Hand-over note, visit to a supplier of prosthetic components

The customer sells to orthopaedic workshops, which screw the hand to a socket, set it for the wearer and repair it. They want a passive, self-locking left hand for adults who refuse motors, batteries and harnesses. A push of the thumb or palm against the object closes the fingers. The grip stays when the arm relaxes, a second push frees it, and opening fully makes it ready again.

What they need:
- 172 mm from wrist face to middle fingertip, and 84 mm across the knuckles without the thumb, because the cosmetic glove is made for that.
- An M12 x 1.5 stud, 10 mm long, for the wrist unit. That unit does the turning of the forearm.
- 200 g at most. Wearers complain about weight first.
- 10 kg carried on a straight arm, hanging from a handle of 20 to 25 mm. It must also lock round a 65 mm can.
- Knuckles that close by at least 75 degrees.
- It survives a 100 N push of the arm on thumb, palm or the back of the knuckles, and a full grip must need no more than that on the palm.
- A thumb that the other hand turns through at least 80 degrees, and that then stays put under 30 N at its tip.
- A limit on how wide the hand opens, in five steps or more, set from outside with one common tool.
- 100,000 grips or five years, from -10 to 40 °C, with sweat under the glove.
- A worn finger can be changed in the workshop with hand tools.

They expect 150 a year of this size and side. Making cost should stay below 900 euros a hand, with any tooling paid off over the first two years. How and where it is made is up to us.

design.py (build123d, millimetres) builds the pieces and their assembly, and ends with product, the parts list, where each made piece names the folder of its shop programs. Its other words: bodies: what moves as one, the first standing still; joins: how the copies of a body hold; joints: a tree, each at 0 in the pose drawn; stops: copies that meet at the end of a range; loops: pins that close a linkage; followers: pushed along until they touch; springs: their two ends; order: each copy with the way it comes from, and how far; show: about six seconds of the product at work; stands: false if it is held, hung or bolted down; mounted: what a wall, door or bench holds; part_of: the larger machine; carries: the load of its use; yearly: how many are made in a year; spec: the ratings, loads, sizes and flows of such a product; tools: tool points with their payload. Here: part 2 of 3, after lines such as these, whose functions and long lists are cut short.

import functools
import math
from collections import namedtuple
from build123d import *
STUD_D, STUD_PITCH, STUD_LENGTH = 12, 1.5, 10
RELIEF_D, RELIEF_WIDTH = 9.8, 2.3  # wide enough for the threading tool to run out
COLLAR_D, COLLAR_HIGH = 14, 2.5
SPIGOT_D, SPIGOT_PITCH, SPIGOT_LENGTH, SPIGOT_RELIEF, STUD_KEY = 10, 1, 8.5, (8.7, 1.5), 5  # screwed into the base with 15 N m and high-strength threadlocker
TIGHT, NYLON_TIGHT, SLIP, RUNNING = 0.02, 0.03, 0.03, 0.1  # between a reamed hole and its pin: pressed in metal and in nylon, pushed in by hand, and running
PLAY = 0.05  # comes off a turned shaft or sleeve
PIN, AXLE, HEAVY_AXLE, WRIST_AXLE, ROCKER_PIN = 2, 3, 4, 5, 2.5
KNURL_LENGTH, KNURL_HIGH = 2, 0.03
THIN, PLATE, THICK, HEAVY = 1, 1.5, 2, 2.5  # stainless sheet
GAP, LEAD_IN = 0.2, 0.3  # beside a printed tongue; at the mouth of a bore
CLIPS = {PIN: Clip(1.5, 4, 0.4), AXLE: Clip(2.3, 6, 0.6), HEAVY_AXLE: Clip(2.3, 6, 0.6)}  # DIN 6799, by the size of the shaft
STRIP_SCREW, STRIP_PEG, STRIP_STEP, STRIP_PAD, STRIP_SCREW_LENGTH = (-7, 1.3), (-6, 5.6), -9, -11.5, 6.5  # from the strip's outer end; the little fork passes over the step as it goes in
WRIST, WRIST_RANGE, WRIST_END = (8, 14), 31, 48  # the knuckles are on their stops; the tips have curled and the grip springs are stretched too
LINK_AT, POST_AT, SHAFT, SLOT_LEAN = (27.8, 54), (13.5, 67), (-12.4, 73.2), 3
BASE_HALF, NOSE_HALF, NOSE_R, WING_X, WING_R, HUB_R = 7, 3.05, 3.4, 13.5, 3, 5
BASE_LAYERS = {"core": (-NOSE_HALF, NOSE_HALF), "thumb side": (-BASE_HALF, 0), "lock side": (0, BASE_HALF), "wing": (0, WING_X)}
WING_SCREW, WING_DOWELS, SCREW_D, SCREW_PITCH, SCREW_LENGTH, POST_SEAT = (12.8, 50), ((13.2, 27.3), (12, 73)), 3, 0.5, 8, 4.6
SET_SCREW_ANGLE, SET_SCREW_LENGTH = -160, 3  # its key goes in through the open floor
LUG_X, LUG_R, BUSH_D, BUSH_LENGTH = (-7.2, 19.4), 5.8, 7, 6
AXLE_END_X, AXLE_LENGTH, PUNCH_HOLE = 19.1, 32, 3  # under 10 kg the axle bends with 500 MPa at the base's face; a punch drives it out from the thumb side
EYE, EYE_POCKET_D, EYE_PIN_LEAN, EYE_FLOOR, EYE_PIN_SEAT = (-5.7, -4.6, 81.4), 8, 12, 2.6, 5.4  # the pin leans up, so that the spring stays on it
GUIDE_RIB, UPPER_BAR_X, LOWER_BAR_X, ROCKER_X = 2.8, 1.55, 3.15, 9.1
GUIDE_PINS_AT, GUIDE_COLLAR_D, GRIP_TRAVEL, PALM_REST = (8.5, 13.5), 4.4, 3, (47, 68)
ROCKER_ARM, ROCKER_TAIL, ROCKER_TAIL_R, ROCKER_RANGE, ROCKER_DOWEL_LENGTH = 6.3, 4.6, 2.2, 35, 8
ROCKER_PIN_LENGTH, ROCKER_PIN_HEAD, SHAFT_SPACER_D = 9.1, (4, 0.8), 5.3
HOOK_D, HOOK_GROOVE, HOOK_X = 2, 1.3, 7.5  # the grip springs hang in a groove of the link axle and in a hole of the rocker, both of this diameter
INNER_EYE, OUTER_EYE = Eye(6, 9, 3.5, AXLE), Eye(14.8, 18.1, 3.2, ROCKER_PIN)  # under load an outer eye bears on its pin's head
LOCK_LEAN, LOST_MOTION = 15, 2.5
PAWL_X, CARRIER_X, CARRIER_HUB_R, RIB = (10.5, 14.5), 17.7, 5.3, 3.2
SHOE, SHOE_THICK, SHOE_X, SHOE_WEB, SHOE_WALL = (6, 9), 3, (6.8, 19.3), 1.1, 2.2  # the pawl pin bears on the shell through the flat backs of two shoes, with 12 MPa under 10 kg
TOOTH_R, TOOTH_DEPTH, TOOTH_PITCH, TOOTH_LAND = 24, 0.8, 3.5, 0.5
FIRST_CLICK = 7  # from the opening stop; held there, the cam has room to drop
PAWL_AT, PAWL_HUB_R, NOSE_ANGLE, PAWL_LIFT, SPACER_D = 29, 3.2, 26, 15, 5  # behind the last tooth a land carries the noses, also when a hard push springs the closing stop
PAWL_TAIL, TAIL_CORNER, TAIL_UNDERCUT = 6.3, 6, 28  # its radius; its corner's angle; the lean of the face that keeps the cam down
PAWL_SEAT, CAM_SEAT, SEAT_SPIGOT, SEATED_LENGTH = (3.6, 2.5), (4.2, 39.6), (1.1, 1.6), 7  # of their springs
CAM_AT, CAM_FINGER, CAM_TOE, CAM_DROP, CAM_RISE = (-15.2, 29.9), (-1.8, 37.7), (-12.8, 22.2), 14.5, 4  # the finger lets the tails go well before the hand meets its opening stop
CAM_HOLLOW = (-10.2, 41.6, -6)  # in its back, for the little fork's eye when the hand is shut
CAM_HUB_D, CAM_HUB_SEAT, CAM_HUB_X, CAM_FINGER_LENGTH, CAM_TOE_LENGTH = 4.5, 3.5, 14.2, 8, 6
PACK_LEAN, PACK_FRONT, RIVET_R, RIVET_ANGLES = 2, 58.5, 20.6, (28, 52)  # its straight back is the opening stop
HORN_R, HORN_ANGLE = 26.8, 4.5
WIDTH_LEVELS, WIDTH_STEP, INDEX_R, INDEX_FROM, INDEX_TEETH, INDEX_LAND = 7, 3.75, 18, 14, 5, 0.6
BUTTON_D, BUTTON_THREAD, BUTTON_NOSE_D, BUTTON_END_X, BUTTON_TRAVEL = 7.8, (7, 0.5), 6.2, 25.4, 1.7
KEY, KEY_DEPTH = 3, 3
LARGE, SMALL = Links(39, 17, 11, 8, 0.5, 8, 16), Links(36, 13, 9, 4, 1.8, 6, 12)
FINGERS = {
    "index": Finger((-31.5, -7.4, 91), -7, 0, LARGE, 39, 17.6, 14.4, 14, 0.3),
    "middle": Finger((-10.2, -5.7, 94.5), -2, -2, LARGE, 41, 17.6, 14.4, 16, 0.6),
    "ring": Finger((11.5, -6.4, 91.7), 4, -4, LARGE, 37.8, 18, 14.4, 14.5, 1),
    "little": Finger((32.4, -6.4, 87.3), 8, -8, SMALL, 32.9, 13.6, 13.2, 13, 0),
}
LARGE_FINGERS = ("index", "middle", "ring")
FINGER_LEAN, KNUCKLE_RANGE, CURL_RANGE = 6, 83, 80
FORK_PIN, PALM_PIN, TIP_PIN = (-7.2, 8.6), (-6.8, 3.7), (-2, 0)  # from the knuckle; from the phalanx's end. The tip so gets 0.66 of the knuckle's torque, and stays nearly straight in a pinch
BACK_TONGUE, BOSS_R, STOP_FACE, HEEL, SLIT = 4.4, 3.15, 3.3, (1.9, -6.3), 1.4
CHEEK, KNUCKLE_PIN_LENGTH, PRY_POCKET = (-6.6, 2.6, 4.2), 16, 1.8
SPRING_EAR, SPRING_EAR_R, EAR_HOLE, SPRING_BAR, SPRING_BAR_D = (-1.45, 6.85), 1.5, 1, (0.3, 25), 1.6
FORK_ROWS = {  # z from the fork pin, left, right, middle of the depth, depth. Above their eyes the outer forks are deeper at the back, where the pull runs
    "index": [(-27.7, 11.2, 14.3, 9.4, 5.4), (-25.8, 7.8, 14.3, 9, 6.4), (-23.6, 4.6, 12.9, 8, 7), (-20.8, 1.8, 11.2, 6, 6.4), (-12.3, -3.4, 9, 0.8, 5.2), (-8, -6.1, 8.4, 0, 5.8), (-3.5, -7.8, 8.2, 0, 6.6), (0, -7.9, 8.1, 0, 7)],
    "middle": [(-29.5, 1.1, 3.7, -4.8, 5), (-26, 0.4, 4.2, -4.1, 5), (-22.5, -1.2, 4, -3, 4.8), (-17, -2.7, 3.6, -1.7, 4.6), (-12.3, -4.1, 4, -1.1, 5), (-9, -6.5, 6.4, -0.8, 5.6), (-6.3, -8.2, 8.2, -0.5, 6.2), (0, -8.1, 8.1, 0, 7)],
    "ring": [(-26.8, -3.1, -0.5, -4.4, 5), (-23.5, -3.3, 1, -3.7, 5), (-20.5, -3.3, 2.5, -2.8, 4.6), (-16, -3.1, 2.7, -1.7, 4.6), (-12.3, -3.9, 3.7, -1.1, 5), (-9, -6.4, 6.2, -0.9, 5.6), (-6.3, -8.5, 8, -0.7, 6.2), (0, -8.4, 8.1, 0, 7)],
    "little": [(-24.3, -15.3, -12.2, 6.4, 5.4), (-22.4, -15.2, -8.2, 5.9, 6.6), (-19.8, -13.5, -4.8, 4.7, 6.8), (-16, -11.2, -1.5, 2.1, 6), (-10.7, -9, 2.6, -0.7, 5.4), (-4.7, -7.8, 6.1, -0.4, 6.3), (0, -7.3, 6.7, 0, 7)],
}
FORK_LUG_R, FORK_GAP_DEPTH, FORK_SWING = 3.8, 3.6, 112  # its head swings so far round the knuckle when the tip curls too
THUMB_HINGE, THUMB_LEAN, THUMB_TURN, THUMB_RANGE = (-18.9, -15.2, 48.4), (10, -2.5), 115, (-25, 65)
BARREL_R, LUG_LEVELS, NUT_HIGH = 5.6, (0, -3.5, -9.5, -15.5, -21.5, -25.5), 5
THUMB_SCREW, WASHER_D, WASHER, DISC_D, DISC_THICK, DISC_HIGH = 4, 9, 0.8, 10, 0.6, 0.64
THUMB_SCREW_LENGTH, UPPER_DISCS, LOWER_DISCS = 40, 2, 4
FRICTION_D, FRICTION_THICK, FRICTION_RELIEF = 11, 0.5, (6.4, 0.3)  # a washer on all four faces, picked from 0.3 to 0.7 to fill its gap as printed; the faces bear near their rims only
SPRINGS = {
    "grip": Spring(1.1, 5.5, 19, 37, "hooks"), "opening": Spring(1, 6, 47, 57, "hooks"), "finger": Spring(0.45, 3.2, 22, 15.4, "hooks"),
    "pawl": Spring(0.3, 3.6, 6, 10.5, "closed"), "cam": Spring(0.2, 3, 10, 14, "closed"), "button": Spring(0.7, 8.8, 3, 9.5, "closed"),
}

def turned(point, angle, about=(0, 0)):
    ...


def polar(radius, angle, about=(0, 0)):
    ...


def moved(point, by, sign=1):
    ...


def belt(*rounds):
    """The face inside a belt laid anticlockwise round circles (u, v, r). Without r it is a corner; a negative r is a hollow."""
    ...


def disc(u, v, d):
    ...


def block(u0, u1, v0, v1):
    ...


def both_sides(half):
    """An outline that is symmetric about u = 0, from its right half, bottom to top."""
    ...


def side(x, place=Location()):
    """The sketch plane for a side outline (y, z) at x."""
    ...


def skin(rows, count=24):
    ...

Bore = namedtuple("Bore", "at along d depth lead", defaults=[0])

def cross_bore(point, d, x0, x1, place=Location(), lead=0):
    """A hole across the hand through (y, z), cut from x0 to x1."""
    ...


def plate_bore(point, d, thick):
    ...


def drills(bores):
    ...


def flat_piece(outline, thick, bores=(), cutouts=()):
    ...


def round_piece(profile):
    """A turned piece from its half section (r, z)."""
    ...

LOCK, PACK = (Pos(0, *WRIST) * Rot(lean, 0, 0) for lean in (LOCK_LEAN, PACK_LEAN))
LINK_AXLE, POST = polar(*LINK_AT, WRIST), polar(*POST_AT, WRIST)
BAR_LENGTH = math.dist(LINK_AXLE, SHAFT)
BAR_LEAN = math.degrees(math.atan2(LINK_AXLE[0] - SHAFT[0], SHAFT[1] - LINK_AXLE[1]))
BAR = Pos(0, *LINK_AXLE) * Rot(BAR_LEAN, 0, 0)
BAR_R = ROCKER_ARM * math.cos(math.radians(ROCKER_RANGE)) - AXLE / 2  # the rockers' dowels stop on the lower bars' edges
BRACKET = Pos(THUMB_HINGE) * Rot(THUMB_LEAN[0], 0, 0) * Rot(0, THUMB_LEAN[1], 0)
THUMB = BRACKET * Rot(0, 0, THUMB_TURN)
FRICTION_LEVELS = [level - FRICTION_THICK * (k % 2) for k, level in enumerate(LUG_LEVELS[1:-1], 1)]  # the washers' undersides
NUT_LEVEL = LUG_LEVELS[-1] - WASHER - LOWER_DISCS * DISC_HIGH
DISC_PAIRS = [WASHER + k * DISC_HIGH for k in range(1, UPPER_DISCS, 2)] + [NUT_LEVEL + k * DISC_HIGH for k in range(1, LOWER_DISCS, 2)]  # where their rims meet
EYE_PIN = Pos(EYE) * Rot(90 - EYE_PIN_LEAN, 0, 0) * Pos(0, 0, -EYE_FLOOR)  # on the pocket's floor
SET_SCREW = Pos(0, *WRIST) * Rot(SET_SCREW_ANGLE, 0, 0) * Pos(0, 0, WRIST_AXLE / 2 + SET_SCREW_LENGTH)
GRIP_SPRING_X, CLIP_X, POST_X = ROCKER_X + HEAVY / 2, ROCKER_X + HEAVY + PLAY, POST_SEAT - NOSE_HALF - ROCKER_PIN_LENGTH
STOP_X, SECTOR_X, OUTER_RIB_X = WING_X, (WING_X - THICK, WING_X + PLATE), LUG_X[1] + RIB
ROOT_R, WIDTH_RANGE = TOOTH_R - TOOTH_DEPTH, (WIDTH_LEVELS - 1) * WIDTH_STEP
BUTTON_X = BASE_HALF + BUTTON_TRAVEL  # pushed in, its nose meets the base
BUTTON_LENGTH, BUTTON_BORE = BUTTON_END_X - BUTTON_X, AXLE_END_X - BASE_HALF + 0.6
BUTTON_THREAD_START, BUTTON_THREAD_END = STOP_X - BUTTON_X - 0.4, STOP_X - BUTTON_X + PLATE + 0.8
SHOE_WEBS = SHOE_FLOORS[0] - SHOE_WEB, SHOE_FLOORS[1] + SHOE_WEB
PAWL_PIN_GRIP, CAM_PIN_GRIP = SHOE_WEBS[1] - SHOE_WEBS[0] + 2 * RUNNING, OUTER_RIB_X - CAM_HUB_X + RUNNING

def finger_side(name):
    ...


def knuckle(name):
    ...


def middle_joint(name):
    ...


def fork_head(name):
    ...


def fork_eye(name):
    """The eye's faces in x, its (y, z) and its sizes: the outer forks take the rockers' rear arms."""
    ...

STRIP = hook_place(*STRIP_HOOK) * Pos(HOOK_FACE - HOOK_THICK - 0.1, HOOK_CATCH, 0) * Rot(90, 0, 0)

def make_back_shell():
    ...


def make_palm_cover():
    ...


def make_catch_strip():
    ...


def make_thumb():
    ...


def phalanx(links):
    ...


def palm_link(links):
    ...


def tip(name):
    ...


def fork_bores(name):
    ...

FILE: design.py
def fork(name):
    (near, far), at, eye = fork_eye(name)
    hand, sign, (_, x0, x1, _, depth) = fork_head(name).inverse(), math.copysign(1, near), FORK_ROWS[name][-1]
    lugs = [(FORK_LUG_R * math.sin(a), x0 + 1.8 * (1 - math.cos(a)), x1 - 1.8 * (1 - math.cos(a)), 0, depth * math.cos(a)) for a in map(math.radians, (25, 50, 68, 82))]
    link_way = belt((0, 0, 2.7), (*turned(moved((0, 0), FORK_PIN, -1), FINGER_LEAN), 2.9))
    beside = disc(*at, ROCKER_PIN_HEAD[0] + 0.8) if eye is OUTER_EYE else belt((*at, 4.5), (*moved(at, (6, 2)), 5))  # room for the pin's head, or for the rocker
    with BuildPart() as piece:
        add(skin([(z, left, right, y - t / 2, y + t / 2, y, 0.86, 0.86) for z, left, right, y, t in FORK_ROWS[name] + lugs], 36))
        extrude(side(0) * block(-6, 6, -FORK_GAP_DEPTH, 6), FINGERS[name].links.lugs / 2 + GAP, both=True, mode=Mode.SUBTRACT)
        extrude(side(0) * link_way, SLIT / 2, both=True, mode=Mode.SUBTRACT)
        # The eye slides a little on its pin as the fanned finger closes
        extrude(side(near, hand) * disc(*at, 2 * eye.r), far - near)
        extrude(side(near, hand) * disc(*at, 19), -sign * 4, mode=Mode.SUBTRACT)
        extrude(side(far, hand) * beside, sign * 6, mode=Mode.SUBTRACT)
        add(drills(fork_bores(name)), mode=Mode.SUBTRACT)
    return piece.part


def knuckle_link_bores():
    return [plate_bore(point, PIN + RUNNING, THIN) for point in ((0, 0), FORK_PIN)]


def make_knuckle_link():
    return flat_piece(belt((0, 0, 2.5), (*SPRING_EAR, SPRING_EAR_R), (-3.75, 7.9, -0.5), (*FORK_PIN, 2.4)), THIN, knuckle_link_bores(), [disc(*SPRING_EAR, EAR_HOLE)])


def make_phalanx():
    return phalanx(LARGE)


def make_little_phalanx():
    return phalanx(SMALL)


def make_palm_link():
    return palm_link(LARGE)


def make_little_palm_link():
    return palm_link(SMALL)


def make_index_tip():
    return tip("index")


def make_middle_tip():
    return tip("middle")


def make_ring_tip():
    return tip("ring")


def make_little_tip():
    return tip("little")


def make_index_fork():
    return fork("index")


def make_middle_fork():
    return fork("middle")


def make_ring_fork():
    return fork("ring")


def make_little_fork():
    return fork("little")



def base_outlines():
    """The side outlines of the base's four layers."""
    foot, hub = [(-BASE_HALF, COLLAR_HIGH), (BASE_HALF, COLLAR_HIGH)], (*WRIST, HUB_R)
    wing = [(*polar(*at, WRIST), WING_R) for at in (WING_DOWELS[0], WING_SCREW, WING_DOWELS[1])]
    return {
        "core": [*foot, hub, wing[0], (*LINK_AXLE, NOSE_R), (-BASE_HALF - 5.5, 15, -5.5)],
        "thumb side": [*foot, hub, (1.5 - BASE_HALF, 14.5, 1.5)],
        "lock side": [*foot, hub, *wing],
        "wing": wing,
    }


def pilot(bore, pitch):
    """The drilled hole under a blind thread."""
    return bore._replace(d=bore.d - pitch, depth=bore.depth + 1.5 * pitch + 0.1)


def base_bores():
    wing_bore = lambda at, d, depth, lead=0: cross_bore(polar(*at, WRIST), d, WING_X, WING_X - depth, lead=lead)
    return {
        "wrist axle": cross_bore(WRIST, WRIST_AXLE + SLIP, -BASE_HALF, BASE_HALF, lead=LEAD_IN),
        "link axle": cross_bore(LINK_AXLE, HEAVY_AXLE, NOSE_HALF, -NOSE_HALF, lead=LEAD_IN),
        **{f"dowel {k}": wing_bore(at, AXLE - TIGHT, SCREW_LENGTH - PLATE, LEAD_IN) for k, at in enumerate(WING_DOWELS, 1)},
        "screw": wing_bore(WING_SCREW, SCREW_D, SCREW_LENGTH - 0.5),
        "set screw": Bore((SET_SCREW * Pos(0, 0, 3)).position, -SET_SCREW.z_axis.direction, SCREW_D, SET_SCREW_LENGTH + 4),
        "post": cross_bore(POST, ROCKER_PIN, -NOSE_HALF, POST_SEAT - NOSE_HALF, lead=LEAD_IN),
        "stud": Bore(Vector(0, 0, COLLAR_HIGH), Vector(0, 0, 1), SPIGOT_D, SPIGOT_LENGTH + 1),
    }


def make_wrist_base():
    with BuildPart() as base:
        for layer, outline in base_outlines().items():
            x0, x1 = BASE_LAYERS[layer]
            extrude(side(x0) * belt(*outline), x1 - x0)
        bores = base_bores()
        add(drills([*bores.values(), pilot(bores["stud"], SPIGOT_PITCH), pilot(bores["screw"], SCREW_PITCH)]), mode=Mode.SUBTRACT)
    return base.part


def stud_profile():
    r, seat, (neck, width), top = STUD_D / 2, SPIGOT_D / 2, SPIGOT_RELIEF, COLLAR_HIGH + SPIGOT_LENGTH
    return [
        (0, -STUD_LENGTH), (r - 1, -STUD_LENGTH), (r, 1 - STUD_LENGTH), (r, -RELIEF_WIDTH), (RELIEF_D / 2, -RELIEF_WIDTH), (RELIEF_D / 2, 0), (COLLAR_D / 2, 0),
        (COLLAR_D / 2, COLLAR_HIGH), (neck / 2, COLLAR_HIGH), (neck / 2, COLLAR_HIGH + width), (seat, COLLAR_HIGH + width), (seat, top - 0.7), (seat - 0.7, top), (0, top)]


def make_stud():
    with BuildPart() as stud:
        revolve(Plane.XZ * belt(*stud_profile()), Axis.Z)
        with BuildSketch(Plane.XY.offset(-STUD_LENGTH)):  # a socket for the key that tightens it, drilled through for lightness
            RegularPolygon((STUD_KEY + PLAY) / 2, 6, major_radius=False)
        extrude(amount=STUD_KEY, mode=Mode.SUBTRACT)
        extrude(Plane.XY * disc(0, 0, STUD_KEY), 2 * STUD_LENGTH, both=True, mode=Mode.SUBTRACT)
    return stud.part


def tube_profile(bore, outside, length, lead=0.0):
    ends = [(outside / 2, length - lead), (outside / 2 - lead, length)] if lead else [(outside / 2, length)]
    return [(bore / 2, 0), (outside / 2, 0), *ends, (bore / 2, length)]


def axle_bush_profile():
    return tube_profile(WRIST_AXLE + RUNNING, BUSH_D + 0.08, BUSH_LENGTH, 0.3)


def make_axle_bush():
    return round_piece(axle_bush_profile())


# ---- Palm bar and rockers

def lower_bar_bores():
    return [plate_bore((0, 0), AXLE, PLATE)]


def make_lower_bar():
    """The upper slot's ends are the stops of the grip springs' stroke. The front edge stays straight as far as the rocker's dowel can reach."""
    top, reach = BAR_LENGTH + GRIP_TRAVEL, ROCKER_ARM * math.sin(math.radians(ROCKER_RANGE))
    shaft_way = belt(*((0, at, HEAVY_AXLE / 2 + RUNNING) for at in (BAR_LENGTH + RUNNING, top - RUNNING)))
    guide_way = belt(*((0, at, AXLE / 2 + RUNNING) for at in (GUIDE_PINS_AT[0] - 0.3, GUIDE_PINS_AT[1] + GRIP_TRAVEL + 0.3)))
    window = belt((0, GUIDE_PINS_AT[1] + GRIP_TRAVEL + 5.5, 1.7), (0, BAR_LENGTH - 6, 2))
    outline = belt((0, 0, 3), (0, top, BAR_R), (0.5 - BAR_R, top + reach - 0.3, 0.5), (-BAR_R, BAR_LENGTH - reach - 1))
    return flat_piece(outline, PLATE, lower_bar_bores(), [shaft_way, guide_way, window])


def upper_bar_bores():
    return [*(plate_bore((0, at), AXLE, PLATE) for at in GUIDE_PINS_AT), plate_bore((0, BAR_LENGTH), HEAVY_AXLE, PLATE)]


def make_upper_bar():
    window = belt((0, GUIDE_PINS_AT[1] + 5, 1.4), (0, BAR_LENGTH - 5.8, 1.7))
    return flat_piece(belt((0, GUIDE_PINS_AT[0], 2.8), (0, BAR_LENGTH, 3.3)), PLATE, upper_bar_bores(), [window])


def shaft_profile(half):
    """A shaft that is alike at both ends, from the half above z = 0."""
    return [(0, -half[-1][1]), *((r, -z) for r, z in reversed(half)), *half, (0, half[-1][1])]


def bar_seat(collar_d, x):
    """A shoulder at x, the seat on which a bar is pressed up to it, and the lead-in to that seat."""
    r = AXLE / 2 + TIGHT
    return [(collar_d / 2, x), (r, x), (r, x + PLATE), (AXLE / 2 - PLAY, x + PLATE + 0.3)]


def link_axle_profile():
    r, low, high, end = AXLE / 2 - PLAY, HOOK_X - HOOK_GROOVE / 2, HOOK_X + HOOK_GROOVE / 2, HOOK_X + 2
    return shaft_profile([*bar_seat(HEAVY_AXLE - PLAY, LOWER_BAR_X), (r, low), (HOOK_D / 2, low), (HOOK_D / 2, high), (r, high), (r, end - 0.3), (r - 0.3, end)])


def make_link_axle():
    return round_piece(link_axle_profile())


def guide_pin_profile():
    r, end = AXLE / 2 - PLAY, LOWER_BAR_X + PLATE + 0.3
    return shaft_profile([*bar_seat(GUIDE_COLLAR_D, UPPER_BAR_X), (r, end - 0.2), (r - 0.2, end)])


def make_guide_pin():
    return round_piece(guide_pin_profile())


def clip_end(d, at):
    """The end of a shaft, from the groove for its clip."""
    r, clip = d / 2, CLIPS[round(d)]
    high = at + clip.thick + PLAY
    return [(r, at), (clip.groove / 2, at), (clip.groove / 2, high), (r, high), (r, high + 0.7), (r - 0.2, high + 0.9)]


def cross_shaft_profile():
    return shaft_profile(clip_end(HEAVY_AXLE - PLAY, CLIP_X))


def make_cross_shaft():
    return round_piece(cross_shaft_profile())


def shaft_spacer_profile():
    return tube_profile(HEAVY_AXLE, SHAFT_SPACER_D, ROCKER_X - LOWER_BAR_X - PLATE - 2 * PLAY)


def make_shaft_spacer():
    return round_piece(shaft_spacer_profile())


def rocker_bores():
    return [plate_bore(at, d, HEAVY) for at, d in (((0, 0), HEAVY_AXLE), ((-ROCKER_ARM, 0), AXLE - TIGHT), ((ROCKER_ARM, 0), ROCKER_PIN), ((0, -ROCKER_TAIL), HOOK_D))]


def make_rocker():
    """The grip spring hangs on the tail, and so keeps two fingers in step until one of them is stopped."""
    return flat_piece(belt((ROCKER_ARM, 0, 2.7), (0, 0, 3.5), (-ROCKER_ARM, 0, 3), (0, -ROCKER_TAIL, ROCKER_TAIL_R)), HEAVY, rocker_bores())


def head_pin_profile():
    r, (head, high) = (ROCKER_PIN + TIGHT) / 2, ROCKER_PIN_HEAD
    return [(0, -high), (head / 2, -high), (head / 2, 0), (r, 0), (r, ROCKER_PIN_LENGTH - 0.3), (r - 0.3, ROCKER_PIN_LENGTH), (0, ROCKER_PIN_LENGTH)]


def make_head_pin():
    return round_piece(head_pin_profile())


# ---- Lock and width setting

def rivet_bores(thick):
    return [plate_bore(polar(RIVET_R, angle), PIN + RUNNING, thick) for angle in RIVET_ANGLES]


def pack_plate(inside, radius, thick, bores, rims=()):
    """A fan from the pack's back to its front. Its inside runs from the front to the back."""
    with BuildPart() as plate:
        extrude(belt(turned((HUB_R, 30), PACK_LEAN), polar(40, PACK_FRONT / 2), polar(30, PACK_FRONT), *inside), thick)
        extrude(disc(0, 0, 2 * radius), thick, mode=Mode.INTERSECT)
        for rim in rims:
            extrude(rim, thick)
        add(drills(bores), mode=Mode.SUBTRACT)
    return plate.part


def clicks(stagger):
    """The wrist's angles, from the opening stop, at which a pawl stands against a tooth."""
    first = FIRST_CLICK + stagger
    return [first + k * TOOTH_PITCH for k in range(math.ceil((WRIST_END - first) / TOOTH_PITCH))]


def ratchet(stagger):
    faces = [LOCK_LEAN + NOSE_ANGLE - click for click in reversed(clicks(stagger))]
    teeth = [point for face in faces for point in (polar(ROOT_R, face), polar(TOOTH_R, face), polar(TOOTH_R, face + TOOTH_LAND))]
    end = faces[-1] + TOOTH_PITCH
    return belt(polar(ROOT_R - 1, faces[0]), *teeth, polar(ROOT_R, end), polar(ROOT_R - 1, end))


def make_inner_sector():
    """Its inner edge reaches behind the index plate, against which the button's spring holds the pack."""
    r = INDEX_R - 1.4
    back = turned((HUB_R, math.sqrt((r + 0.1) ** 2 - HUB_R**2)), PACK_LEAN)
    return pack_plate([polar(r + 0.1, PACK_FRONT), (0, 0, -r), back], ROOT_R, THICK, rivet_bores(THICK), [ratchet(0)])


def outer_sector_bores():
    return [plate_bore((0, 0), BUTTON_THREAD[0] + RUNNING, THICK), *rivet_bores(THICK)]


def make_outer_sector():
    """Its horn lifts the release cam by the toe as the hand opens fully. The lug inside it meets the index plate at the narrowest level."""
    r, lug, toe = INDEX_R + 0.3, INDEX_FROM + INDEX_TEETH * WIDTH_STEP + WIDTH_RANGE - INDEX_LAND, math.hypot(*CAM_TOE)
    face = LOCK_LEAN + math.degrees(math.atan2(-CAM_TOE[0], CAM_TOE[1]) + math.asin(PIN / 2 / toe))
    horn = belt(polar(ROOT_R - 1, face), polar(HORN_R, face), polar(HORN_R, face + HORN_ANGLE), polar(ROOT_R - 1, face + 2 * HORN_ANGLE))
    inside = [polar(r - 2, PACK_FRONT), polar(r - 2, lug), polar(r + 0.05, lug), (0, 0, -r), polar(r + 0.05, PACK_LEAN), polar(HUB_R + 2, PACK_LEAN + 5), (0, 0, HUB_R)]
    return pack_plate(inside, ROOT_R, THICK, outer_sector_bores(), [ratchet(TOOTH_PITCH / 2), horn])


def index_teeth(count, tip, slack=0):
    """Sawteeth from the back to the front. Their radial faces carry both the opening stop and the pawls' load."""
    faces = [INDEX_FROM + k * WIDTH_STEP for k in range(count)]
    root = tip - TOOTH_DEPTH
    return [point for face in faces for point in (polar(root, face), polar(tip, face), polar(tip, face + INDEX_LAND + slack), polar(root, face + WIDTH_STEP - INDEX_LAND))]


def width_stop_bores():
    return [plate_bore((0, 0), BUTTON_THREAD[0], PLATE), *rivet_bores(PLATE)]


def make_width_stop():
    """It stays below the roots of both sectors, and so parts the pawls' tracks."""
    teeth = index_teeth(INDEX_TEETH + WIDTH_LEVELS - 1, INDEX_R + 0.15, 0.2)
    inside = [polar(INDEX_R + 0.15 - TOOTH_DEPTH, PACK_FRONT), *teeth[:0:-1], polar(HUB_R + 0.3, INDEX_FROM), (0, 0, HUB_R)]
    return pack_plate(inside, ROOT_R - 0.4, PLATE, width_stop_bores())


def index_plate_bores():
    return [plate_bore(polar(*at), AXLE + RUNNING, PLATE) for at in WING_DOWELS]

def make_index_plate():
    """Five teeth are in mesh at each of the seven widths."""
    teeth, front = index_teeth(INDEX_TEETH, INDEX_R), INDEX_FROM + INDEX_TEETH * WIDTH_STEP - INDEX_LAND
    screw, dowel = polar(*WING_SCREW), polar(*WING_DOWELS[1])
    outline = belt(polar(WING_DOWELS[0][0] - WING_R, INDEX_FROM), *teeth[1:], polar(WING_SCREW[0] + WING_R, front), (*screw, WING_R), (*dowel, WING_R))
    return flat_piece(outline, PLATE, index_plate_bores(), [disc(*screw, SCREW_D + 0.4)])


def pawl_bores():
    return [plate_bore((0, 0), AXLE + RUNNING, HEAVY)]


def make_pawl():
    """Its spring pushes above the pin, and so presses the nose down and the carrier forward."""
    nose = lambda radius, back=0: moved(polar(radius, NOSE_ANGLE - back), (0, -PAWL_AT))
    (u, v), (wide, long) = PAWL_SEAT, SEAT_SPIGOT
    seat = [(u, v - 1.8), (u, v - wide / 2), (u + long, v - wide / 2), (u + long, v + wide / 2), (u, v + wide / 2), (u, v + 1.6)]
    corner = polar(PAWL_TAIL, TAIL_CORNER)
    tail = [*(polar(PAWL_TAIL, TAIL_CORNER - k * 9) for k in (3, 2, 1)), corner, polar(-2.3, TAIL_UNDERCUT, corner)]
    outline = belt(nose(ROOT_R), nose(ROOT_R + 1.5, 5), (0, 0, PAWL_HUB_R), *seat, *tail, nose(ROOT_R + 3.2, 0.3))
    return flat_piece(outline, HEAVY, pawl_bores())


def carrier_bores():
    return [plate_bore((0, 0), BUTTON_D + RUNNING, PLATE), plate_bore((0, PAWL_AT), AXLE + SLIP, PLATE)]


def make_pawl_carrier():
    """Its waist clears the pack's rivets."""
    waist = (42.2, 17, -40)
    return flat_piece(belt((0, 0, CARRIER_HUB_R), waist, (0, PAWL_AT, PAWL_HUB_R), (-waist[0], *waist[1:])), PLATE, carrier_bores())


def shoe_bores():
    return [plate_bore((0, 0), AXLE + SLIP, SHOE_THICK)]


def make_pawl_shoe():
    u, v = (size / 2 - 0.5 for size in SHOE)
    return flat_piece(both_sides([(u, -v, 0.5), (u, v, 0.5)]), SHOE_THICK, shoe_bores())


def pawl_spacer_profile():
    return tube_profile(AXLE + RUNNING, SPACER_D, PAWL_X[1] - PAWL_X[0] - HEAVY - RUNNING)


def make_pawl_spacer():
    return round_piece(pawl_spacer_profile())


def release_cam_bores():
    return [plate_bore(CAM_AT, CAM_HUB_SEAT, PLATE), plate_bore(CAM_FINGER, PIN - TIGHT, PLATE), plate_bore(CAM_TOE, PIN - TIGHT, PLATE)]


def make_release_cam():
    """Its finger drops in front of the pawls' tails, its straight underside lands on the carrier, and the sector's horn lifts it again by its toe."""
    (u, v), (wide, long), floor = CAM_SEAT, SEAT_SPIGOT, PAWL_AT + PAWL_HUB_R
    underside = [turned(c, CAM_DROP, CAM_AT) for c in ((-9, floor - 3, -3), (u + 2.2, floor))]
    seat = [(u + 1.7, v), (u + wide / 2, v), (u + wide / 2, v + long), (u - wide / 2, v + long), (u - wide / 2, v), (u - 3, v)]
    return flat_piece(belt((*CAM_AT, 3.1), (*CAM_TOE, 2), *underside, *seat, (*CAM_FINGER, 2), CAM_HOLLOW), PLATE, release_cam_bores())


def cam_hub_profile():
    """The cam is pressed up to its shoulder, which closes the bore by 0.04 and leaves 0.06 of play; the hub runs between the shell's rib and a clip."""
    seat, shoulder, end = CAM_HUB_SEAT / 2 + TIGHT, CARRIER_X - CAM_HUB_X, LUG_X[1] - RUNNING - CAM_HUB_X
    bore = (PIN + RUNNING) / 2
    return [(bore, 0), (CAM_HUB_D / 2, 0), (CAM_HUB_D / 2, shoulder), (seat, shoulder), (seat, end - 0.2), (seat - 0.2, end), (bore, end)]


def make_cam_hub():
    return round_piece(cam_hub_profile())


def width_button_profile():
    """It screws into the width stop, with medium threadlocker, and its shoulder clamps the outer sector. Narrowing the grip tightens it."""
    bore, nose, seat, r = (WRIST_AXLE + RUNNING) / 2, BUTTON_NOSE_D / 2, BUTTON_THREAD[0] / 2, BUTTON_D / 2
    thread, shoulder = BUTTON_THREAD_START, SECTOR_X[1] + THICK - BUTTON_X
    outside = [(nose, 0), (nose, thread - seat + nose), (seat, thread), (seat, shoulder), (r - 0.2, shoulder), (r, shoulder + 0.2), (r, BUTTON_LENGTH)]
    return [(bore, 0), *outside, (0, BUTTON_LENGTH), (0, BUTTON_BORE), (bore, BUTTON_BORE)]


def make_width_button():
    """Pushed and turned with the thumb screw's 3 mm hex key, which bears on the socket's floor."""
    with BuildPart() as button:
        revolve(Plane.XZ * belt(*width_button_profile()), Axis.Z)
        with BuildSketch(Plane.XY.offset(BUTTON_LENGTH)):
            RegularPolygon((KEY + PLAY) / 2, 6, major_radius=False)
        extrude(amount=-KEY_DEPTH, mode=Mode.SUBTRACT)
    return button.part


# ---- Springs

def spot(place, x, point):
    return (place * Pos(x, *point[:2])).position


def hooked(name, a, ra, b, rb):
    """The middles of an extension spring's hook wires: behind a pin of radius r, or inside a hole, whose r is negative."""
    way, wire = (b - a).normalized(), SPRINGS[name].wire
    return a - way * (ra + wire / 2), b + way * (rb + wire / 2)


@functools.cache
def spring_ends():
    hand, tail, pawl_seat = Location(), moved(SHAFT, (0, -ROCKER_TAIL)), moved(PAWL_SEAT, (0, PAWL_AT))
    seated = lambda x, seat, way: (spot(LOCK, x, seat), spot(LOCK, x, moved(seat, way, SEATED_LENGTH)))
    return {
        "grip": [hooked("grip", spot(hand, sign * HOOK_X, LINK_AXLE), HOOK_D / 2, spot(hand, sign * GRIP_SPRING_X, tail), -HOOK_D / 2) for sign in (-1, 1)],
        "opening": [hooked("opening", spot(hand, -NOSE_HALF - SPRINGS["opening"].outer / 2 - LEAD_IN, POST), ROCKER_PIN / 2, Vector(EYE), AXLE / 2)],
        "finger": [hooked("finger", spot(knuckle(name), 0, SPRING_EAR), -EAR_HOLE / 2, spot(knuckle(name), 0, SPRING_BAR), SPRING_BAR_D / 2) for name in FINGERS],
        "pawl": [seated(x + HEAVY / 2, pawl_seat, (1, 0)) for x in PAWL_X],
        "cam": [seated(CARRIER_X + PLATE / 2, CAM_SEAT, (0, 1))],
        "button": [(spot(hand, BASE_HALF, WRIST), spot(hand, STOP_X, WRIST))],
    }


def fitted_length(name):
    a, b = spring_ends()[name][0]
    return (b - a).length


def coil(name):
    wire, outer = SPRINGS[name][:2]
    return round_piece(tube_profile(outer - 2 * wire, outer, fitted_length(name)))


def make_grip_spring():
    return coil("grip")


def make_opening_spring():
    return coil("opening")


def make_finger_spring():
    return coil("finger")


def make_pawl_spring():
    return coil("pawl")


def make_cam_spring():
    return coil("cam")


def make_button_spring():
    return coil("button")


# ---- Standard parts

def dowel(d, length):
    r, c = d / 2, d / 10
    return round_piece([(0, 0), (r - c, 0), (r, c), (r, length - c), (r - c, length), (0, length)])


def hinge_pin(length):
    """Its knurled end, at z = 0, keeps it from walking out of the nylon."""
    r, crest, c = PIN / 2, PIN / 2 + KNURL_HIGH, PIN / 10
    return round_piece([(0, 0), (r - c, 0), (crest, c), (crest, KNURL_LENGTH - c), (r, KNURL_LENGTH), (r, length - c), (r - c, length), (0, length)])


def clevis_pin(d, grip):
    return round_piece([(0, -d / 3), (0.75 * d, -d / 3), (0.75 * d, 0), (d / 2, 0), *(end := clip_end(d, grip)), (0, end[-1][1])])


def rivet(d, grip, head=(3.5, 1.2)):
    r, high = head[0] / 2, head[1]
    return round_piece([(0, -grip - high), (r / 2, -grip - high), (r, -grip), (d / 2, -grip), (d / 2, 0), (r, 0), (r / 2, high), (0, high)])


def washer(bore, outside, thick):
    return round_piece(tube_profile(bore, outside, thick))


def disc_spring():
    """Pressed down from 0.85 it gives 560 N, with which four friction faces hold the thumb at 2.4 N m or more; a full grip takes 1.6 N m at most. Six in a row have 1.3 mm of travel against creep"""
    bore = THUMB_SCREW + 0.2
    return round_piece([(DISC_D / 2, 0), (DISC_D / 2, DISC_THICK), (bore / 2, DISC_HIGH), (bore / 2, DISC_HIGH - DISC_THICK)])


def cap_screw(d, length, head, key):
    with BuildPart() as screw:
        revolve(Plane.XZ * belt((0, -length), (0.4 * d, -length), (d / 2, 0.12 * d - length), (d / 2, 0), (head / 2, 0), (head / 2, 0.9 * d), (head / 2 - 0.1 * d, d), (0, d)), Axis.Z)
        with BuildSketch(Plane.XY.offset(d)):
            RegularPolygon(key / 2, 6, major_radius=False)
        extrude(amount=-0.55 * d, mode=Mode.SUBTRACT)
    return screw.part


def set_screw(d, length, key):
    with BuildPart() as screw:
        revolve(Plane.XZ * belt((0, -length), (d / 3, -length), (d / 2, d / 6 - length), (d / 2, 0), (0, 0)), Axis.Z)
        with BuildSketch():
            RegularPolygon(key / 2, 6, major_radius=False)
        extrude(amount=-0.4 * d, mode=Mode.SUBTRACT)
    return screw.part


def tapping_screw(d, length, head, high):
    with BuildPart() as screw:
        revolve(Plane.XZ * belt((0, -length), (0.2, -length), (d / 2, 0.8 * d - length), (d / 2, 0), (head / 2, 0), (head / 2, 0.58 * high), (head / 3, high), (0, high)), Axis.Z)
        with BuildSketch(Plane.XY.offset(high)):
            Rectangle(d, 0.5)
            Rectangle(0.5, d)
        extrude(amount=-1, mode=Mode.SUBTRACT)
    return screw.part


def lock_nut():
    with BuildPart() as nut:
        with BuildSketch():
            RegularPolygon(3.5, 6, major_radius=False)
        extrude(amount=3.2)
        extrude(disc(0, 0, 6.6), NUT_HIGH)
        extrude(disc(0, 0, THUMB_SCREW), NUT_HIGH, mode=Mode.SUBTRACT)
    return nut.part


def e_clip(shaft):
    groove, outside, thick = CLIPS[shaft]
    mouth = belt((-0.7 * groove, -outside), (0.7 * groove, -outside), (0.42 * groove, -0.2 * groove), (-0.42 * groove, -0.2 * groove))
    return flat_piece(disc(0, 0, outside), thick, cutouts=[disc(0, 0, groove), mouth])


# ---- The hand stands on the end of its stud.

HAND = Pos(0, 0, STUD_LENGTH)


def across(x, point=(0, 0), place=Location(), sign=1):
    """The place of a plate or pin whose z runs across the hand from x, toward +x or, with sign -1, toward -x."""
    return HAND * side(x, place).location * Pos(*point[:2], 0) * Rot(0, 0 if sign > 0 else 180, 0)


def from_outside(name, length, point, place, knurl_first=False):
    """The place of a finger's pin, which goes in from the nearer side of the hand."""
    sign = -finger_side(name) if knurl_first else finger_side(name)
    return across(sign * length / 2, point, place, -sign)


def spring_places(name):
    return [HAND * Plane(a, z_dir=b - a).location for a, b in spring_ends()[name]]


if __name__ == "__main__":
    large_phalanx, large_link, knuckle_link = make_phalanx(), make_palm_link(), make_knuckle_link()
    lower_bar, upper_bar, guide_pin, shaft_spacer = make_lower_bar(), make_upper_bar(), make_guide_pin(), make_shaft_spacer()
    rocker, head_pin, clip = make_rocker(), make_head_pin(), e_clip(AXLE)
    pawl, pawl_shoe, pawl_washer = make_pawl(), make_pawl_shoe(), washer(3.2, 7, 0.5)
    grip_spring, finger_spring, pawl_spring = make_grip_spring(), make_finger_spring(), make_pawl_spring()
    large_pin, little_pin, rocker_dowel = hinge_pin(LARGE.pin), hinge_pin(SMALL.pin), dowel(AXLE, ROCKER_DOWEL_LENGTH)
    thumb_washer, friction_washer, thumb_disc = washer(4.3, WASHER_D, WASHER), washer(4.2, FRICTION_D, FRICTION_THICK), disc_spring()
    assembly = Compound(children=[
        HAND * make_wrist_base(),  # Wrist base-1
        HAND * make_stud(),  # Stud-1
        across(AXLE_END_X - AXLE_LENGTH, WRIST) * dowel(WRIST_AXLE, AXLE_LENGTH),  # Wrist axle-1
        HAND * SET_SCREW * set_screw(SCREW_D, SET_SCREW_LENGTH, 1.5),  # Axle screw-1
        across(WING_X, WRIST) * make_index_plate(),  # Index plate-1
        *[across(WING_X + PLATE - SCREW_LENGTH, polar(*at, WRIST)) * dowel(AXLE, SCREW_LENGTH) for at in WING_DOWELS],  # Index dowel
        across(WING_X + PLATE, polar(*WING_SCREW, WRIST)) * cap_screw(SCREW_D, SCREW_LENGTH, 5.5, 2.5),  # Index screw-1
        across(POST_X, POST) * head_pin,  # Head pin-1
        across(SECTOR_X[0], WRIST) * make_inner_sector(),  # Inner sector-1
        across(STOP_X, WRIST) * make_width_stop(),  # Width stop-1
        across(SECTOR_X[1], WRIST) * make_outer_sector(),  # Outer sector-1
        *[across(SECTOR_X[1] + THICK, polar(RIVET_R, angle, WRIST)) * rivet(PIN, 2 * THICK + PLATE) for angle in RIVET_ANGLES],  # Sector rivet
        across(BUTTON_X, WRIST) * make_width_button(),  # Width button-1
        spring_places("button")[0] * make_button_spring(),  # Button spring-1
        HAND * make_back_shell(),  # Back shell-1
        across(LUG_X[0], WRIST, sign=-1) * make_axle_bush(),  # Axle bush-1
        HAND * make_palm_cover(),  # Palm cover-1
        HAND * STRIP * make_catch_strip(),  # Catch strip-1
        HAND * STRIP * Pos(*STRIP_SCREW, THIN) * tapping_screw(2.2, STRIP_SCREW_LENGTH, 4.2, 1.8),  # Strip screw-1
        HAND * EYE_PIN * Pos(0, 0, -EYE_PIN_SEAT) * dowel(AXLE, 10),  # Spring post-1
        spring_places("opening")[0] * make_opening_spring(),  # Opening spring-1
        across(CARRIER_X, place=LOCK) * make_pawl_carrier(),  # Pawl carrier-1
        across(SHOE_WEBS[1] + RUNNING, (0, PAWL_AT), LOCK, -1) * clevis_pin(AXLE, PAWL_PIN_GRIP),  # Pawl pin-1
        across(SHOE_WEBS[0] - RUNNING - PLAY / 2, (0, PAWL_AT), LOCK, -1) * Rot(0, 0, -90) * clip,  # Pawl clip-1
        across(PAWL_X[0] + HEAVY + PLAY, (0, PAWL_AT), LOCK) * make_pawl_spacer(),  # Pawl spacer-1
        *[across(x + RUNNING, (0, PAWL_AT), LOCK) * pawl_washer for x in (SHOE_X[0] + SHOE_THICK, PAWL_X[1] + HEAVY)],  # Pawl washer
        *[across(x, (0, PAWL_AT), LOCK) * pawl_shoe for x in SHOE_X],  # Pawl shoe
        *[across(x, (0, PAWL_AT), LOCK) * pawl for x in PAWL_X],  # Pawl
        *[place * pawl_spring for place in spring_places("pawl")],  # Pawl spring
        across(CARRIER_X, place=LOCK) * make_release_cam(),  # Release cam-1
        across(CAM_HUB_X, CAM_AT, LOCK) * make_cam_hub(),  # Cam hub-1
        across(CARRIER_X + PLATE, CAM_FINGER, LOCK, -1) * dowel(PIN, CAM_FINGER_LENGTH),  # Cam finger-1
        across(CARRIER_X + PLATE, CAM_TOE, LOCK, -1) * dowel(PIN, CAM_TOE_LENGTH),  # Cam toe-1
        across(OUTER_RIB_X, CAM_AT, LOCK, -1) * clevis_pin(PIN, CAM_PIN_GRIP),  # Cam pin-1
        across(CAM_HUB_X - RUNNING - PLAY / 2, CAM_AT, LOCK, -1) * Rot(0, 0, -90) * e_clip(PIN),  # Cam clip-1
        spring_places("cam")[0] * make_cam_spring(),  # Cam spring-1
        across(0, LINK_AXLE) * make_link_axle(),  # Link axle-1
        *[across(x, place=BAR) * lower_bar for x in (-LOWER_BAR_X - PLATE, LOWER_BAR_X)],  # Lower bar
        *[across(x, place=BAR) * upper_bar for x in (-UPPER_BAR_X - PLATE, UPPER_BAR_X)],  # Upper bar
        *[across(0, (0, at), BAR) * guide_pin for at in GUIDE_PINS_AT],  # Guide pin
        across(0, SHAFT) * make_cross_shaft(),  # Cross shaft-1
        *[across(sign * (LOWER_BAR_X + PLATE + PLAY), SHAFT, sign=sign) * shaft_spacer for sign in (-1, 1)],  # Shaft spacer
        *[across(x, SHAFT) * rocker for x in (-ROCKER_X - HEAVY, ROCKER_X)],  # Rocker
        *[across(sign * (CLIP_X + PLAY / 2), SHAFT, sign=sign) * clip for sign in (-1, 1)],  # Shaft clip
        *[across(sign * (ROCKER_X + HEAVY), fork_eye("ring")[1], sign=-sign) * rocker_dowel for sign in (-1, 1)],  # Rocker dowel
        *[across(sign * (ROCKER_X + ROCKER_PIN_LENGTH), fork_eye("little")[1], sign=-sign) * head_pin for sign in (-1, 1)],  # Head pin
        *[place * grip_spring for place in spring_places("grip")],  # Grip spring
        HAND * THUMB * make_thumb(),  # Thumb-1
        *[HAND * BRACKET * Pos(0, 0, z) * friction_washer for z in FRICTION_LEVELS],  # Friction washer
        *[HAND * BRACKET * Pos(0, 0, z) * thumb_washer for z in (0, LUG_LEVELS[-1] - WASHER)],  # Thumb washer
        *[HAND * BRACKET * Pos(0, 0, z) * Rot(turn, 0, 0) * thumb_disc for z in DISC_PAIRS for turn in (180, 0)],  # Disc spring
        HAND * BRACKET * Pos(0, 0, WASHER + UPPER_DISCS * DISC_HIGH) * cap_screw(THUMB_SCREW, THUMB_SCREW_LENGTH, 7, KEY),  # Thumb screw-1
        HAND * BRACKET * Pos(0, 0, NUT_LEVEL) * Rot(180, 0, 0) * lock_nut(),  # Thumb nut-1
        *[HAND * knuckle(name) * large_phalanx for name in LARGE_FINGERS],  # Phalanx
        HAND * knuckle("little") * make_little_phalanx(),  # Little phalanx-1
        *[HAND * knuckle(name) * Pos(0, *FORK_PIN) * large_link for name in LARGE_FINGERS],  # Palm link
        HAND * knuckle("little") * Pos(0, *FORK_PIN) * make_little_palm_link(),  # Little palm link-1
        HAND * middle_joint("index") * make_index_tip(),  # Index tip-1
        HAND * middle_joint("middle") * make_middle_tip(),  # Middle tip-1
        HAND * middle_joint("ring") * make_ring_tip(),  # Ring tip-1
        HAND * middle_joint("little") * make_little_tip(),  # Little tip-1
        HAND * fork_head("index") * make_index_fork(),  # Index fork-1
        HAND * fork_head("middle") * make_middle_fork(),  # Middle fork-1
        HAND * fork_head("ring") * make_ring_fork(),  # Ring fork-1
        HAND * fork_head("little") * make_little_fork(),  # Little fork-1
        *[across(-THIN / 2, place=knuckle(name)) * knuckle_link for name in FINGERS],  # Knuckle link
        *[place * finger_spring for place in spring_places("finger")],  # Finger spring
        *[from_outside(name, KNUCKLE_PIN_LENGTH, (0, 0), knuckle(name), knurl_first=True) * large_pin for name in FINGERS],  # Knuckle pin
        *[from_outside(name, LARGE.pin, point, middle_joint(name)) * large_pin for name in LARGE_FINGERS for point in (TIP_PIN, PALM_PIN)],  # Tip pin
        *[from_outside("little", SMALL.pin, point, middle_joint("little")) * little_pin for point in (TIP_PIN, PALM_PIN)],  # Little tip pin
        *[from_outside(name, LARGE.pin, (0, 0), fork_head(name)) * large_pin for name in LARGE_FINGERS],  # Fork pin
        from_outside("little", SMALL.pin, (0, 0), fork_head("little")) * little_pin,  # Little fork pin-1
    ])


def position(place, *local):
    return [round(v, 4) for v in (HAND * place * Pos(*local)).position]


def heading(place, *local):
    return [round(v, 6) for v in (place * Pos(*local)).position - place.position]


def hinge(name, on, moves, place, local, axis=(1, 0, 0), **more):
    return {"name": name, "type": "hinge", "on": on, "moves": moves, "at": position(place, *local), "axis": heading(place, *axis), **more}


def put(names, come=(0, -1, 0), travel=60):
    return {"put": [names] if isinstance(names, str) else names, "from": list(come), "travel": travel}


def copies(name, count):
    return [f"{name}-{k}" for k in range(1, count + 1)]


def made(name, material, finish):
    return {name: {"folder": name.lower().replace(" ", "_"), "material": material, "finish": finish}}


def bought(name, size):
    return {name: {"bought": size, "finish": "stainless steel", **({"material": "stainless steel 420"} if "hardened" in size else {})}}


HERE, RIGHT, LEFT, UP, DOWN, FRONT = Location(), (1, 0, 0), (-1, 0, 0), (0, 0, 1), (0, 0, -1), (0, -1, 0)
GREY, WHITE, BLUE, STEEL = "#a8a8aa plastic", "#e9e8e2 plastic", "#8cb5cc plastic", "stainless steel"
pieces = {}
for names, material, finish in [
    (("Back shell", "Thumb", "Phalanx", "Little phalanx", "Palm link", "Little palm link", *(f"{name.title()} tip" for name in FINGERS)), "PA12", GREY),
    ([f"{name.title()} fork" for name in FINGERS], "PA12", WHITE),
    (("Palm cover",), "PA12", BLUE),
    (("Wrist base", "Pawl shoe"), "aluminium 6061-T6", "aluminium"),
    (("Stud",), "titanium Ti-6Al-4V", STEEL),
    (("Link axle", "Guide pin", "Width button"), "stainless steel 303", STEEL),
    (("Axle bush", "Pawl spacer", "Shaft spacer"), "acetal (POM)", "white plastic"),
    (("Cam hub",), "phosphor bronze", "bronze"),
    (("Pawl carrier", "Catch strip"), "stainless steel 304", STEEL),
    (("Knuckle link", "Lower bar", "Upper bar", "Rocker", "Release cam"), "stainless spring steel 301", STEEL),
    (("Inner sector", "Outer sector", "Width stop", "Index plate", "Pawl", "Cross shaft", "Head pin"), "stainless steel 420", STEEL),
    ([f"{name.title()} spring" for name in SPRINGS], "stainless steel 304", STEEL),
]:
    for name in names:
        pieces |= made(name, material, finish)
for name, male, (d, pitch), start, end in [
    ("Stud", True, (SPIGOT_D, SPIGOT_PITCH), COLLAR_HIGH + SPIGOT_RELIEF[1], COLLAR_HIGH + SPIGOT_LENGTH), ("Wrist base", False, (SPIGOT_D, SPIGOT_PITCH), COLLAR_HIGH, COLLAR_HIGH + SPIGOT_LENGTH),
    ("Width button", True, BUTTON_THREAD, BUTTON_THREAD_START, BUTTON_THREAD_END), ("Width stop", False, BUTTON_THREAD, 0, PLATE),
]:
    pieces[name]["threads"] = [{"male": male, "d": d, "pitch": pitch, "from": [0, 0, start], "to": [0, 0, end]}]
HINGE_PIN, HARD_DOWEL = "knurled hinge pin 2x{}, stainless 420 hardened to 50 HRC", "hardened dowel pin ISO 8734 {}, stainless C1"
CLEVIS_PIN = "headed pin {}x{:.1f} with a groove for an E-clip, stainless 420 hardened to 50 HRC"
for name, size in {
    "Wrist axle": HARD_DOWEL.format(f"{WRIST_AXLE}x{AXLE_LENGTH}"), "Index dowel": HARD_DOWEL.format("3x8"), "Rocker dowel": HARD_DOWEL.format("3x8"), "Spring post": HARD_DOWEL.format("3x10"),
    "Cam finger": HARD_DOWEL.format("2x8"), "Cam toe": HARD_DOWEL.format("2x6"), "Pawl pin": CLEVIS_PIN.format(AXLE, PAWL_PIN_GRIP), "Cam pin": CLEVIS_PIN.format(PIN, CAM_PIN_GRIP),
    **{name: HINGE_PIN.format(LARGE.pin) for name in ("Knuckle pin", "Tip pin", "Fork pin")}, **{name: HINGE_PIN.format(SMALL.pin) for name in ("Little tip pin", "Little fork pin")},
    "Index screw": "ISO4762 M3x8", "Axle screw": "ISO4026 M3x3",  # both set with medium threadlocker
    "Sector rivet": "RIVET 2x5.5", "Strip screw": "TAPPING 2.2x6.5", "Pawl washer": "ISO7089 M3", "Shaft clip": "DIN6799 2.3", "Pawl clip": "DIN6799 2.3", "Cam clip": "DIN6799 1.5",
    "Thumb screw": f"ISO4762 M4x{THUMB_SCREW_LENGTH}", "Thumb nut": "ISO10511 M4", "Thumb washer": "ISO7089 M4", "Disc spring": "disc spring 10 x 4.2 x 0.6",
}.items():
    pieces |= bought(name, size)
pieces["Friction washer"] = {"bought": "fibre friction washer 11 x 4.2 x 0.5", "material": "phenolic laminate", "finish": "dark grey plastic"}

FRICTION_WASHERS, DISCS = copies("Friction washer", len(FRICTION_LEVELS)), copies("Disc spring", UPPER_DISCS + LOWER_DISCS)
bodies = {
    "base": ["Wrist base-1", "Stud-1", "Wrist axle-1", "Axle screw-1", "Index plate-1", "Index dowel-1", "Index dowel-2", "Index screw-1", "Head pin-1", "Button spring-1"],
    "shell": ["Back shell-1", "Axle bush-1", "Palm cover-1", "Catch strip-1", "Strip screw-1", "Spring post-1", "Opening spring-1", "Cam pin-1", "Cam clip-1", "Cam spring-1", "Thumb screw-1", "Thumb nut-1",
              *copies("Pawl spring", 2), *copies("Thumb washer", 2), *FRICTION_WASHERS, *DISCS, *copies("Knuckle pin", len(FINGERS))],
    "pack": ["Width stop-1", "Inner sector-1", "Outer sector-1", "Sector rivet-1", "Sector rivet-2", "Width button-1"],
    "carrier": ["Pawl carrier-1", "Pawl pin-1", "Pawl clip-1", "Pawl spacer-1", *copies("Pawl washer", 2), *copies("Pawl shoe", 2)],
    "inner pawl": ["Pawl-1"], "outer pawl": ["Pawl-2"], "cam": ["Release cam-1", "Cam hub-1", "Cam finger-1", "Cam toe-1"],
    "lower bars": ["Link axle-1", "Lower bar-1", "Lower bar-2", "Grip spring-1", "Grip spring-2"],
    "upper bars": ["Cross shaft-1", *(f"{name}-{k}" for name in ("Upper bar", "Guide pin", "Shaft spacer", "Shaft clip") for k in (1, 2))],
    "left rocker": ["Rocker-1", "Rocker dowel-1", "Head pin-2"], "right rocker": ["Rocker-2", "Rocker dowel-2", "Head pin-3"],
    "thumb": ["Thumb-1"],
}

# The springs keep grip slide, rockers and middle joints at rest until an object stops a finger.
AT_REST = {"grip": 0, "left rocker": 0, "right rocker": 0, **{f"{name} middle": 0 for name in FINGERS}}


def after(joint, wrist):
    return {name: value for name, value in {"wrist": wrist, **AT_REST}.items() if name != joint}


ROCKER_ENDS = [round(BAR_LEAN + end, 1) for end in (-ROCKER_RANGE, ROCKER_RANGE)]
WRIST_HALF = WRIST_RANGE / 2
joints = [
    # The range ends with the knuckles on their stops; a harder push curls the tips, stretches the grip springs and takes the wrist on to WRIST_END
    hinge("wrist", "base", "shell", HERE, (0, *WRIST), LEFT, range=[0, WRIST_RANGE], after=AT_REST),
    hinge("thumb", "shell", "thumb", BRACKET, (0, 0, LUG_LEVELS[2]), UP, range=list(THUMB_RANGE), holds_by=["Friction washer-1", "Thumb-1"]),
    hinge("palm bar", "base", "lower bars", HERE, (0, *LINK_AXLE)),
    {"name": "grip", "type": "slide", "on": "lower bars", "moves": "upper bars", "at": position(HERE, 0, *SHAFT), "axis": heading(BAR, *UP), "range": [0, GRIP_TRAVEL], "after": after("grip", WRIST_RANGE)},
    *(hinge(name, "upper bars", name, HERE, (x, *SHAFT), range=ROCKER_ENDS, after=after(name, WRIST_HALF)) for name, x in (("left rocker", -GRIP_SPRING_X), ("right rocker", GRIP_SPRING_X))),
    hinge("carrier", "shell", "carrier", HERE, (CARRIER_X, *WRIST), LEFT, range=[0, LOST_MOTION]),
    *(hinge(name, "carrier", name, LOCK, (x + HEAVY / 2, 0, PAWL_AT), LEFT, range=[0, PAWL_LIFT]) for name, x in zip(("inner pawl", "outer pawl"), PAWL_X)),
    hinge("release", "shell", "cam", LOCK, (CARRIER_X, *CAM_AT), LEFT, range=[-CAM_RISE, CAM_DROP], after={**after("", FIRST_CLICK - LOST_MOTION), "carrier": LOST_MOTION}),
    # Pushed in, the pack turns and takes the shell with it; it comes out again at each of its seven levels
    {"name": "width", "type": "turn-slide", "on": "base", "moves": "pack", "at": position(HERE, STOP_X, *WRIST), "axis": list(LEFT), "range": {"slide": [0, BUTTON_TRAVEL], "turn": [0, WIDTH_RANGE]},
     "after": {**after("", WIDTH_RANGE), "width.slide": BUTTON_TRAVEL}},
]
loops = [{"between": ["shell", "upper bars"], "type": "slot", "at": position(HERE, 0, *SHAFT), "axis": list(RIGHT), "along": [0, *polar(1, -SLOT_LEAN)]}]
stops = [
    {"joint": "wrist", "at": 0, "between": ["Back shell-1", "Width stop-1"]}, {"joint": "wrist", "at": WRIST_RANGE, "between": ["Back shell-1", "Little phalanx-1"]},
    *({"joint": "thumb", "at": end, "between": ["Thumb-1", "Back shell-1"]} for end in THUMB_RANGE),
    *({"joint": "grip", "at": end, "between": ["Cross shaft-1", "Lower bar-1"]} for end in (0, GRIP_TRAVEL)),
    *({"joint": f"{name} rocker", "at": end, "between": [f"Rocker dowel-{k}", f"Lower bar-{k}"]} for k, name in enumerate(("left", "right"), 1) for end in ROCKER_ENDS),
    {"joint": "carrier", "at": 0, "between": ["Pawl shoe-1", "Back shell-1"]},  # the pocket's other end stops it too, and carries the grip
    {"joint": "release", "at": CAM_DROP, "between": ["Release cam-1", "Pawl carrier-1"]},
]
# The bush is shut in between its seat's floor and the base. Every press in metal is made on the bench, up to a shoulder or flush.
joins = [[a, b, "press"] for a, b in [
    ("Head pin-1", "Wrist base-1"), ("Axle bush-1", "Back shell-1"), ("Spring post-1", "Back shell-1"), ("Cam pin-1", "Back shell-1"),
    *((f"Cam {name}-1", "Release cam-1") for name in ("hub", "finger", "toe")),
    *(pair for k in (1, 2) for pair in (
        (f"Index dowel-{k}", "Wrist base-1"), ("Link axle-1", f"Lower bar-{k}"), ("Guide pin-1", f"Upper bar-{k}"), ("Guide pin-2", f"Upper bar-{k}"), (f"Rocker dowel-{k}", f"Rocker-{k}"), (f"Head pin-{k + 1}", f"Rocker-{k}"))),
]] + [[a, b, "snap"] for a, b in [
    ("Palm cover-1", "Back shell-1"), ("Palm cover-1", "Catch strip-1"), ("Shaft clip-1", "Cross shaft-1"), ("Shaft clip-2", "Cross shaft-1"), ("Pawl clip-1", "Pawl pin-1"), ("Cam clip-1", "Cam pin-1")]]
anchors = {
    "grip": [("lower bars", "left rocker"), ("lower bars", "right rocker")], "opening": [("base", "shell")], "pawl": [("inner pawl", "shell"), ("outer pawl", "shell")],
    "cam": [("cam", "shell")], "button": [("base", "pack")], "finger": [(f"{name} knuckle link", f"{name} phalanx") for name in FINGERS],
}
springs = [
    {"copy": f"{name.title()} spring-{k}", "from": [a, position(HERE, *ends[0])], "to": [b, position(HERE, *ends[1])]}
    for name, pairs in anchors.items() for k, ((a, b), ends) in enumerate(zip(pairs, spring_ends()[name]), 1)]

finger_steps = {}

for k, (name, finger) in enumerate(FINGERS.items(), 1):
    own = (lambda piece: f"{piece}-{k}") if finger.links is LARGE else (lambda piece: f"Little {piece.lower()}-1")
    tip_pins = [f"Tip pin-{2 * k - 1}", f"Tip pin-{2 * k}"] if finger.links is LARGE else ["Little tip pin-1", "Little tip pin-2"]
    the_tip, the_fork, place, (faces, eye) = f"{name.title()} tip-1", f"{name.title()} fork-1", knuckle(name), fork_eye(name)[:2]
    outward = heading(place, finger_side(name), 0, 0)
    bodies |= {f"{name} phalanx": [own("Phalanx"), f"Finger spring-{k}"], f"{name} tip": [the_tip, *tip_pins], f"{name} palm link": [own("Palm link")],
               f"{name} knuckle link": [f"Knuckle link-{k}"], f"{name} fork": [the_fork, own("Fork pin")]}
    joints += [
        hinge(f"{name} knuckle", "shell", f"{name} phalanx", place, (0, 0, 0), range=[0, KNUCKLE_RANGE]),
        hinge(f"{name} middle", f"{name} phalanx", f"{name} tip", middle_joint(name), (0, *TIP_PIN), range=[0, CURL_RANGE], after=after(f"{name} middle", WRIST_RANGE)),
        hinge(f"{name} palm link", f"{name} tip", f"{name} palm link", middle_joint(name), (0, *PALM_PIN)),
        hinge(f"{name} knuckle link", "shell", f"{name} knuckle link", place, (0, 0, 0)),
        hinge(f"{name} fork", f"{name} palm link", f"{name} fork", place, (0, *FORK_PIN)),
    ]
    loops += [
        {"between": [f"{name} knuckle link", f"{name} fork"], "at": position(place, 0, *FORK_PIN), "axis": heading(place, *RIGHT)},
        {"between": ["left rocker" if faces[0] < 0 else "right rocker", f"{name} fork"], "type": "slot", "at": position(HERE, sum(faces) / 2, *eye), "along": list(RIGHT)},
    ]
    stops += [{"joint": f"{name} middle", "at": end, "between": [the_tip, own("Phalanx")]} for end in (0, CURL_RANGE)]
    joins += [[pin, seat, "press"] for pin, seat in [(f"Knuckle pin-{k}", "Back shell-1"), (own("Fork pin"), the_fork), *((pin, the_tip) for pin in tip_pins)]]
    finger_steps[name] = [
        {"group": f"{name} finger", "steps": [
            {"put": [own("Phalanx")]}, put(f"Knuckle link-{k}", heading(place, *FRONT), 20), put(f"Finger spring-{k}", heading(place, *FRONT), 20), put(the_tip, heading(place, *UP), 20),
            put(own("Palm link"), heading(place, *FRONT), 20), put(tip_pins, outward, 25)]},
        put(f"@{name} finger", heading(place, *UP), 30), put(f"Knuckle pin-{k}", outward, 45),
        *([put(the_fork, heading(fork_head(name), *FRONT), 30)] if name in ("middle", "ring") else []), put(own("Fork pin"), outward, 25)]

DOWEL_WAY = INNER_EYE.far - (ROCKER_X + HEAVY - ROCKER_DOWEL_LENGTH) + PLAY  # until a rocker's dowel is out of its fork
LOCK_FRONT, THUMB_UP, THUMB_FRONT = heading(LOCK, *FRONT), heading(BRACKET, *UP), heading(BRACKET, *FRONT)
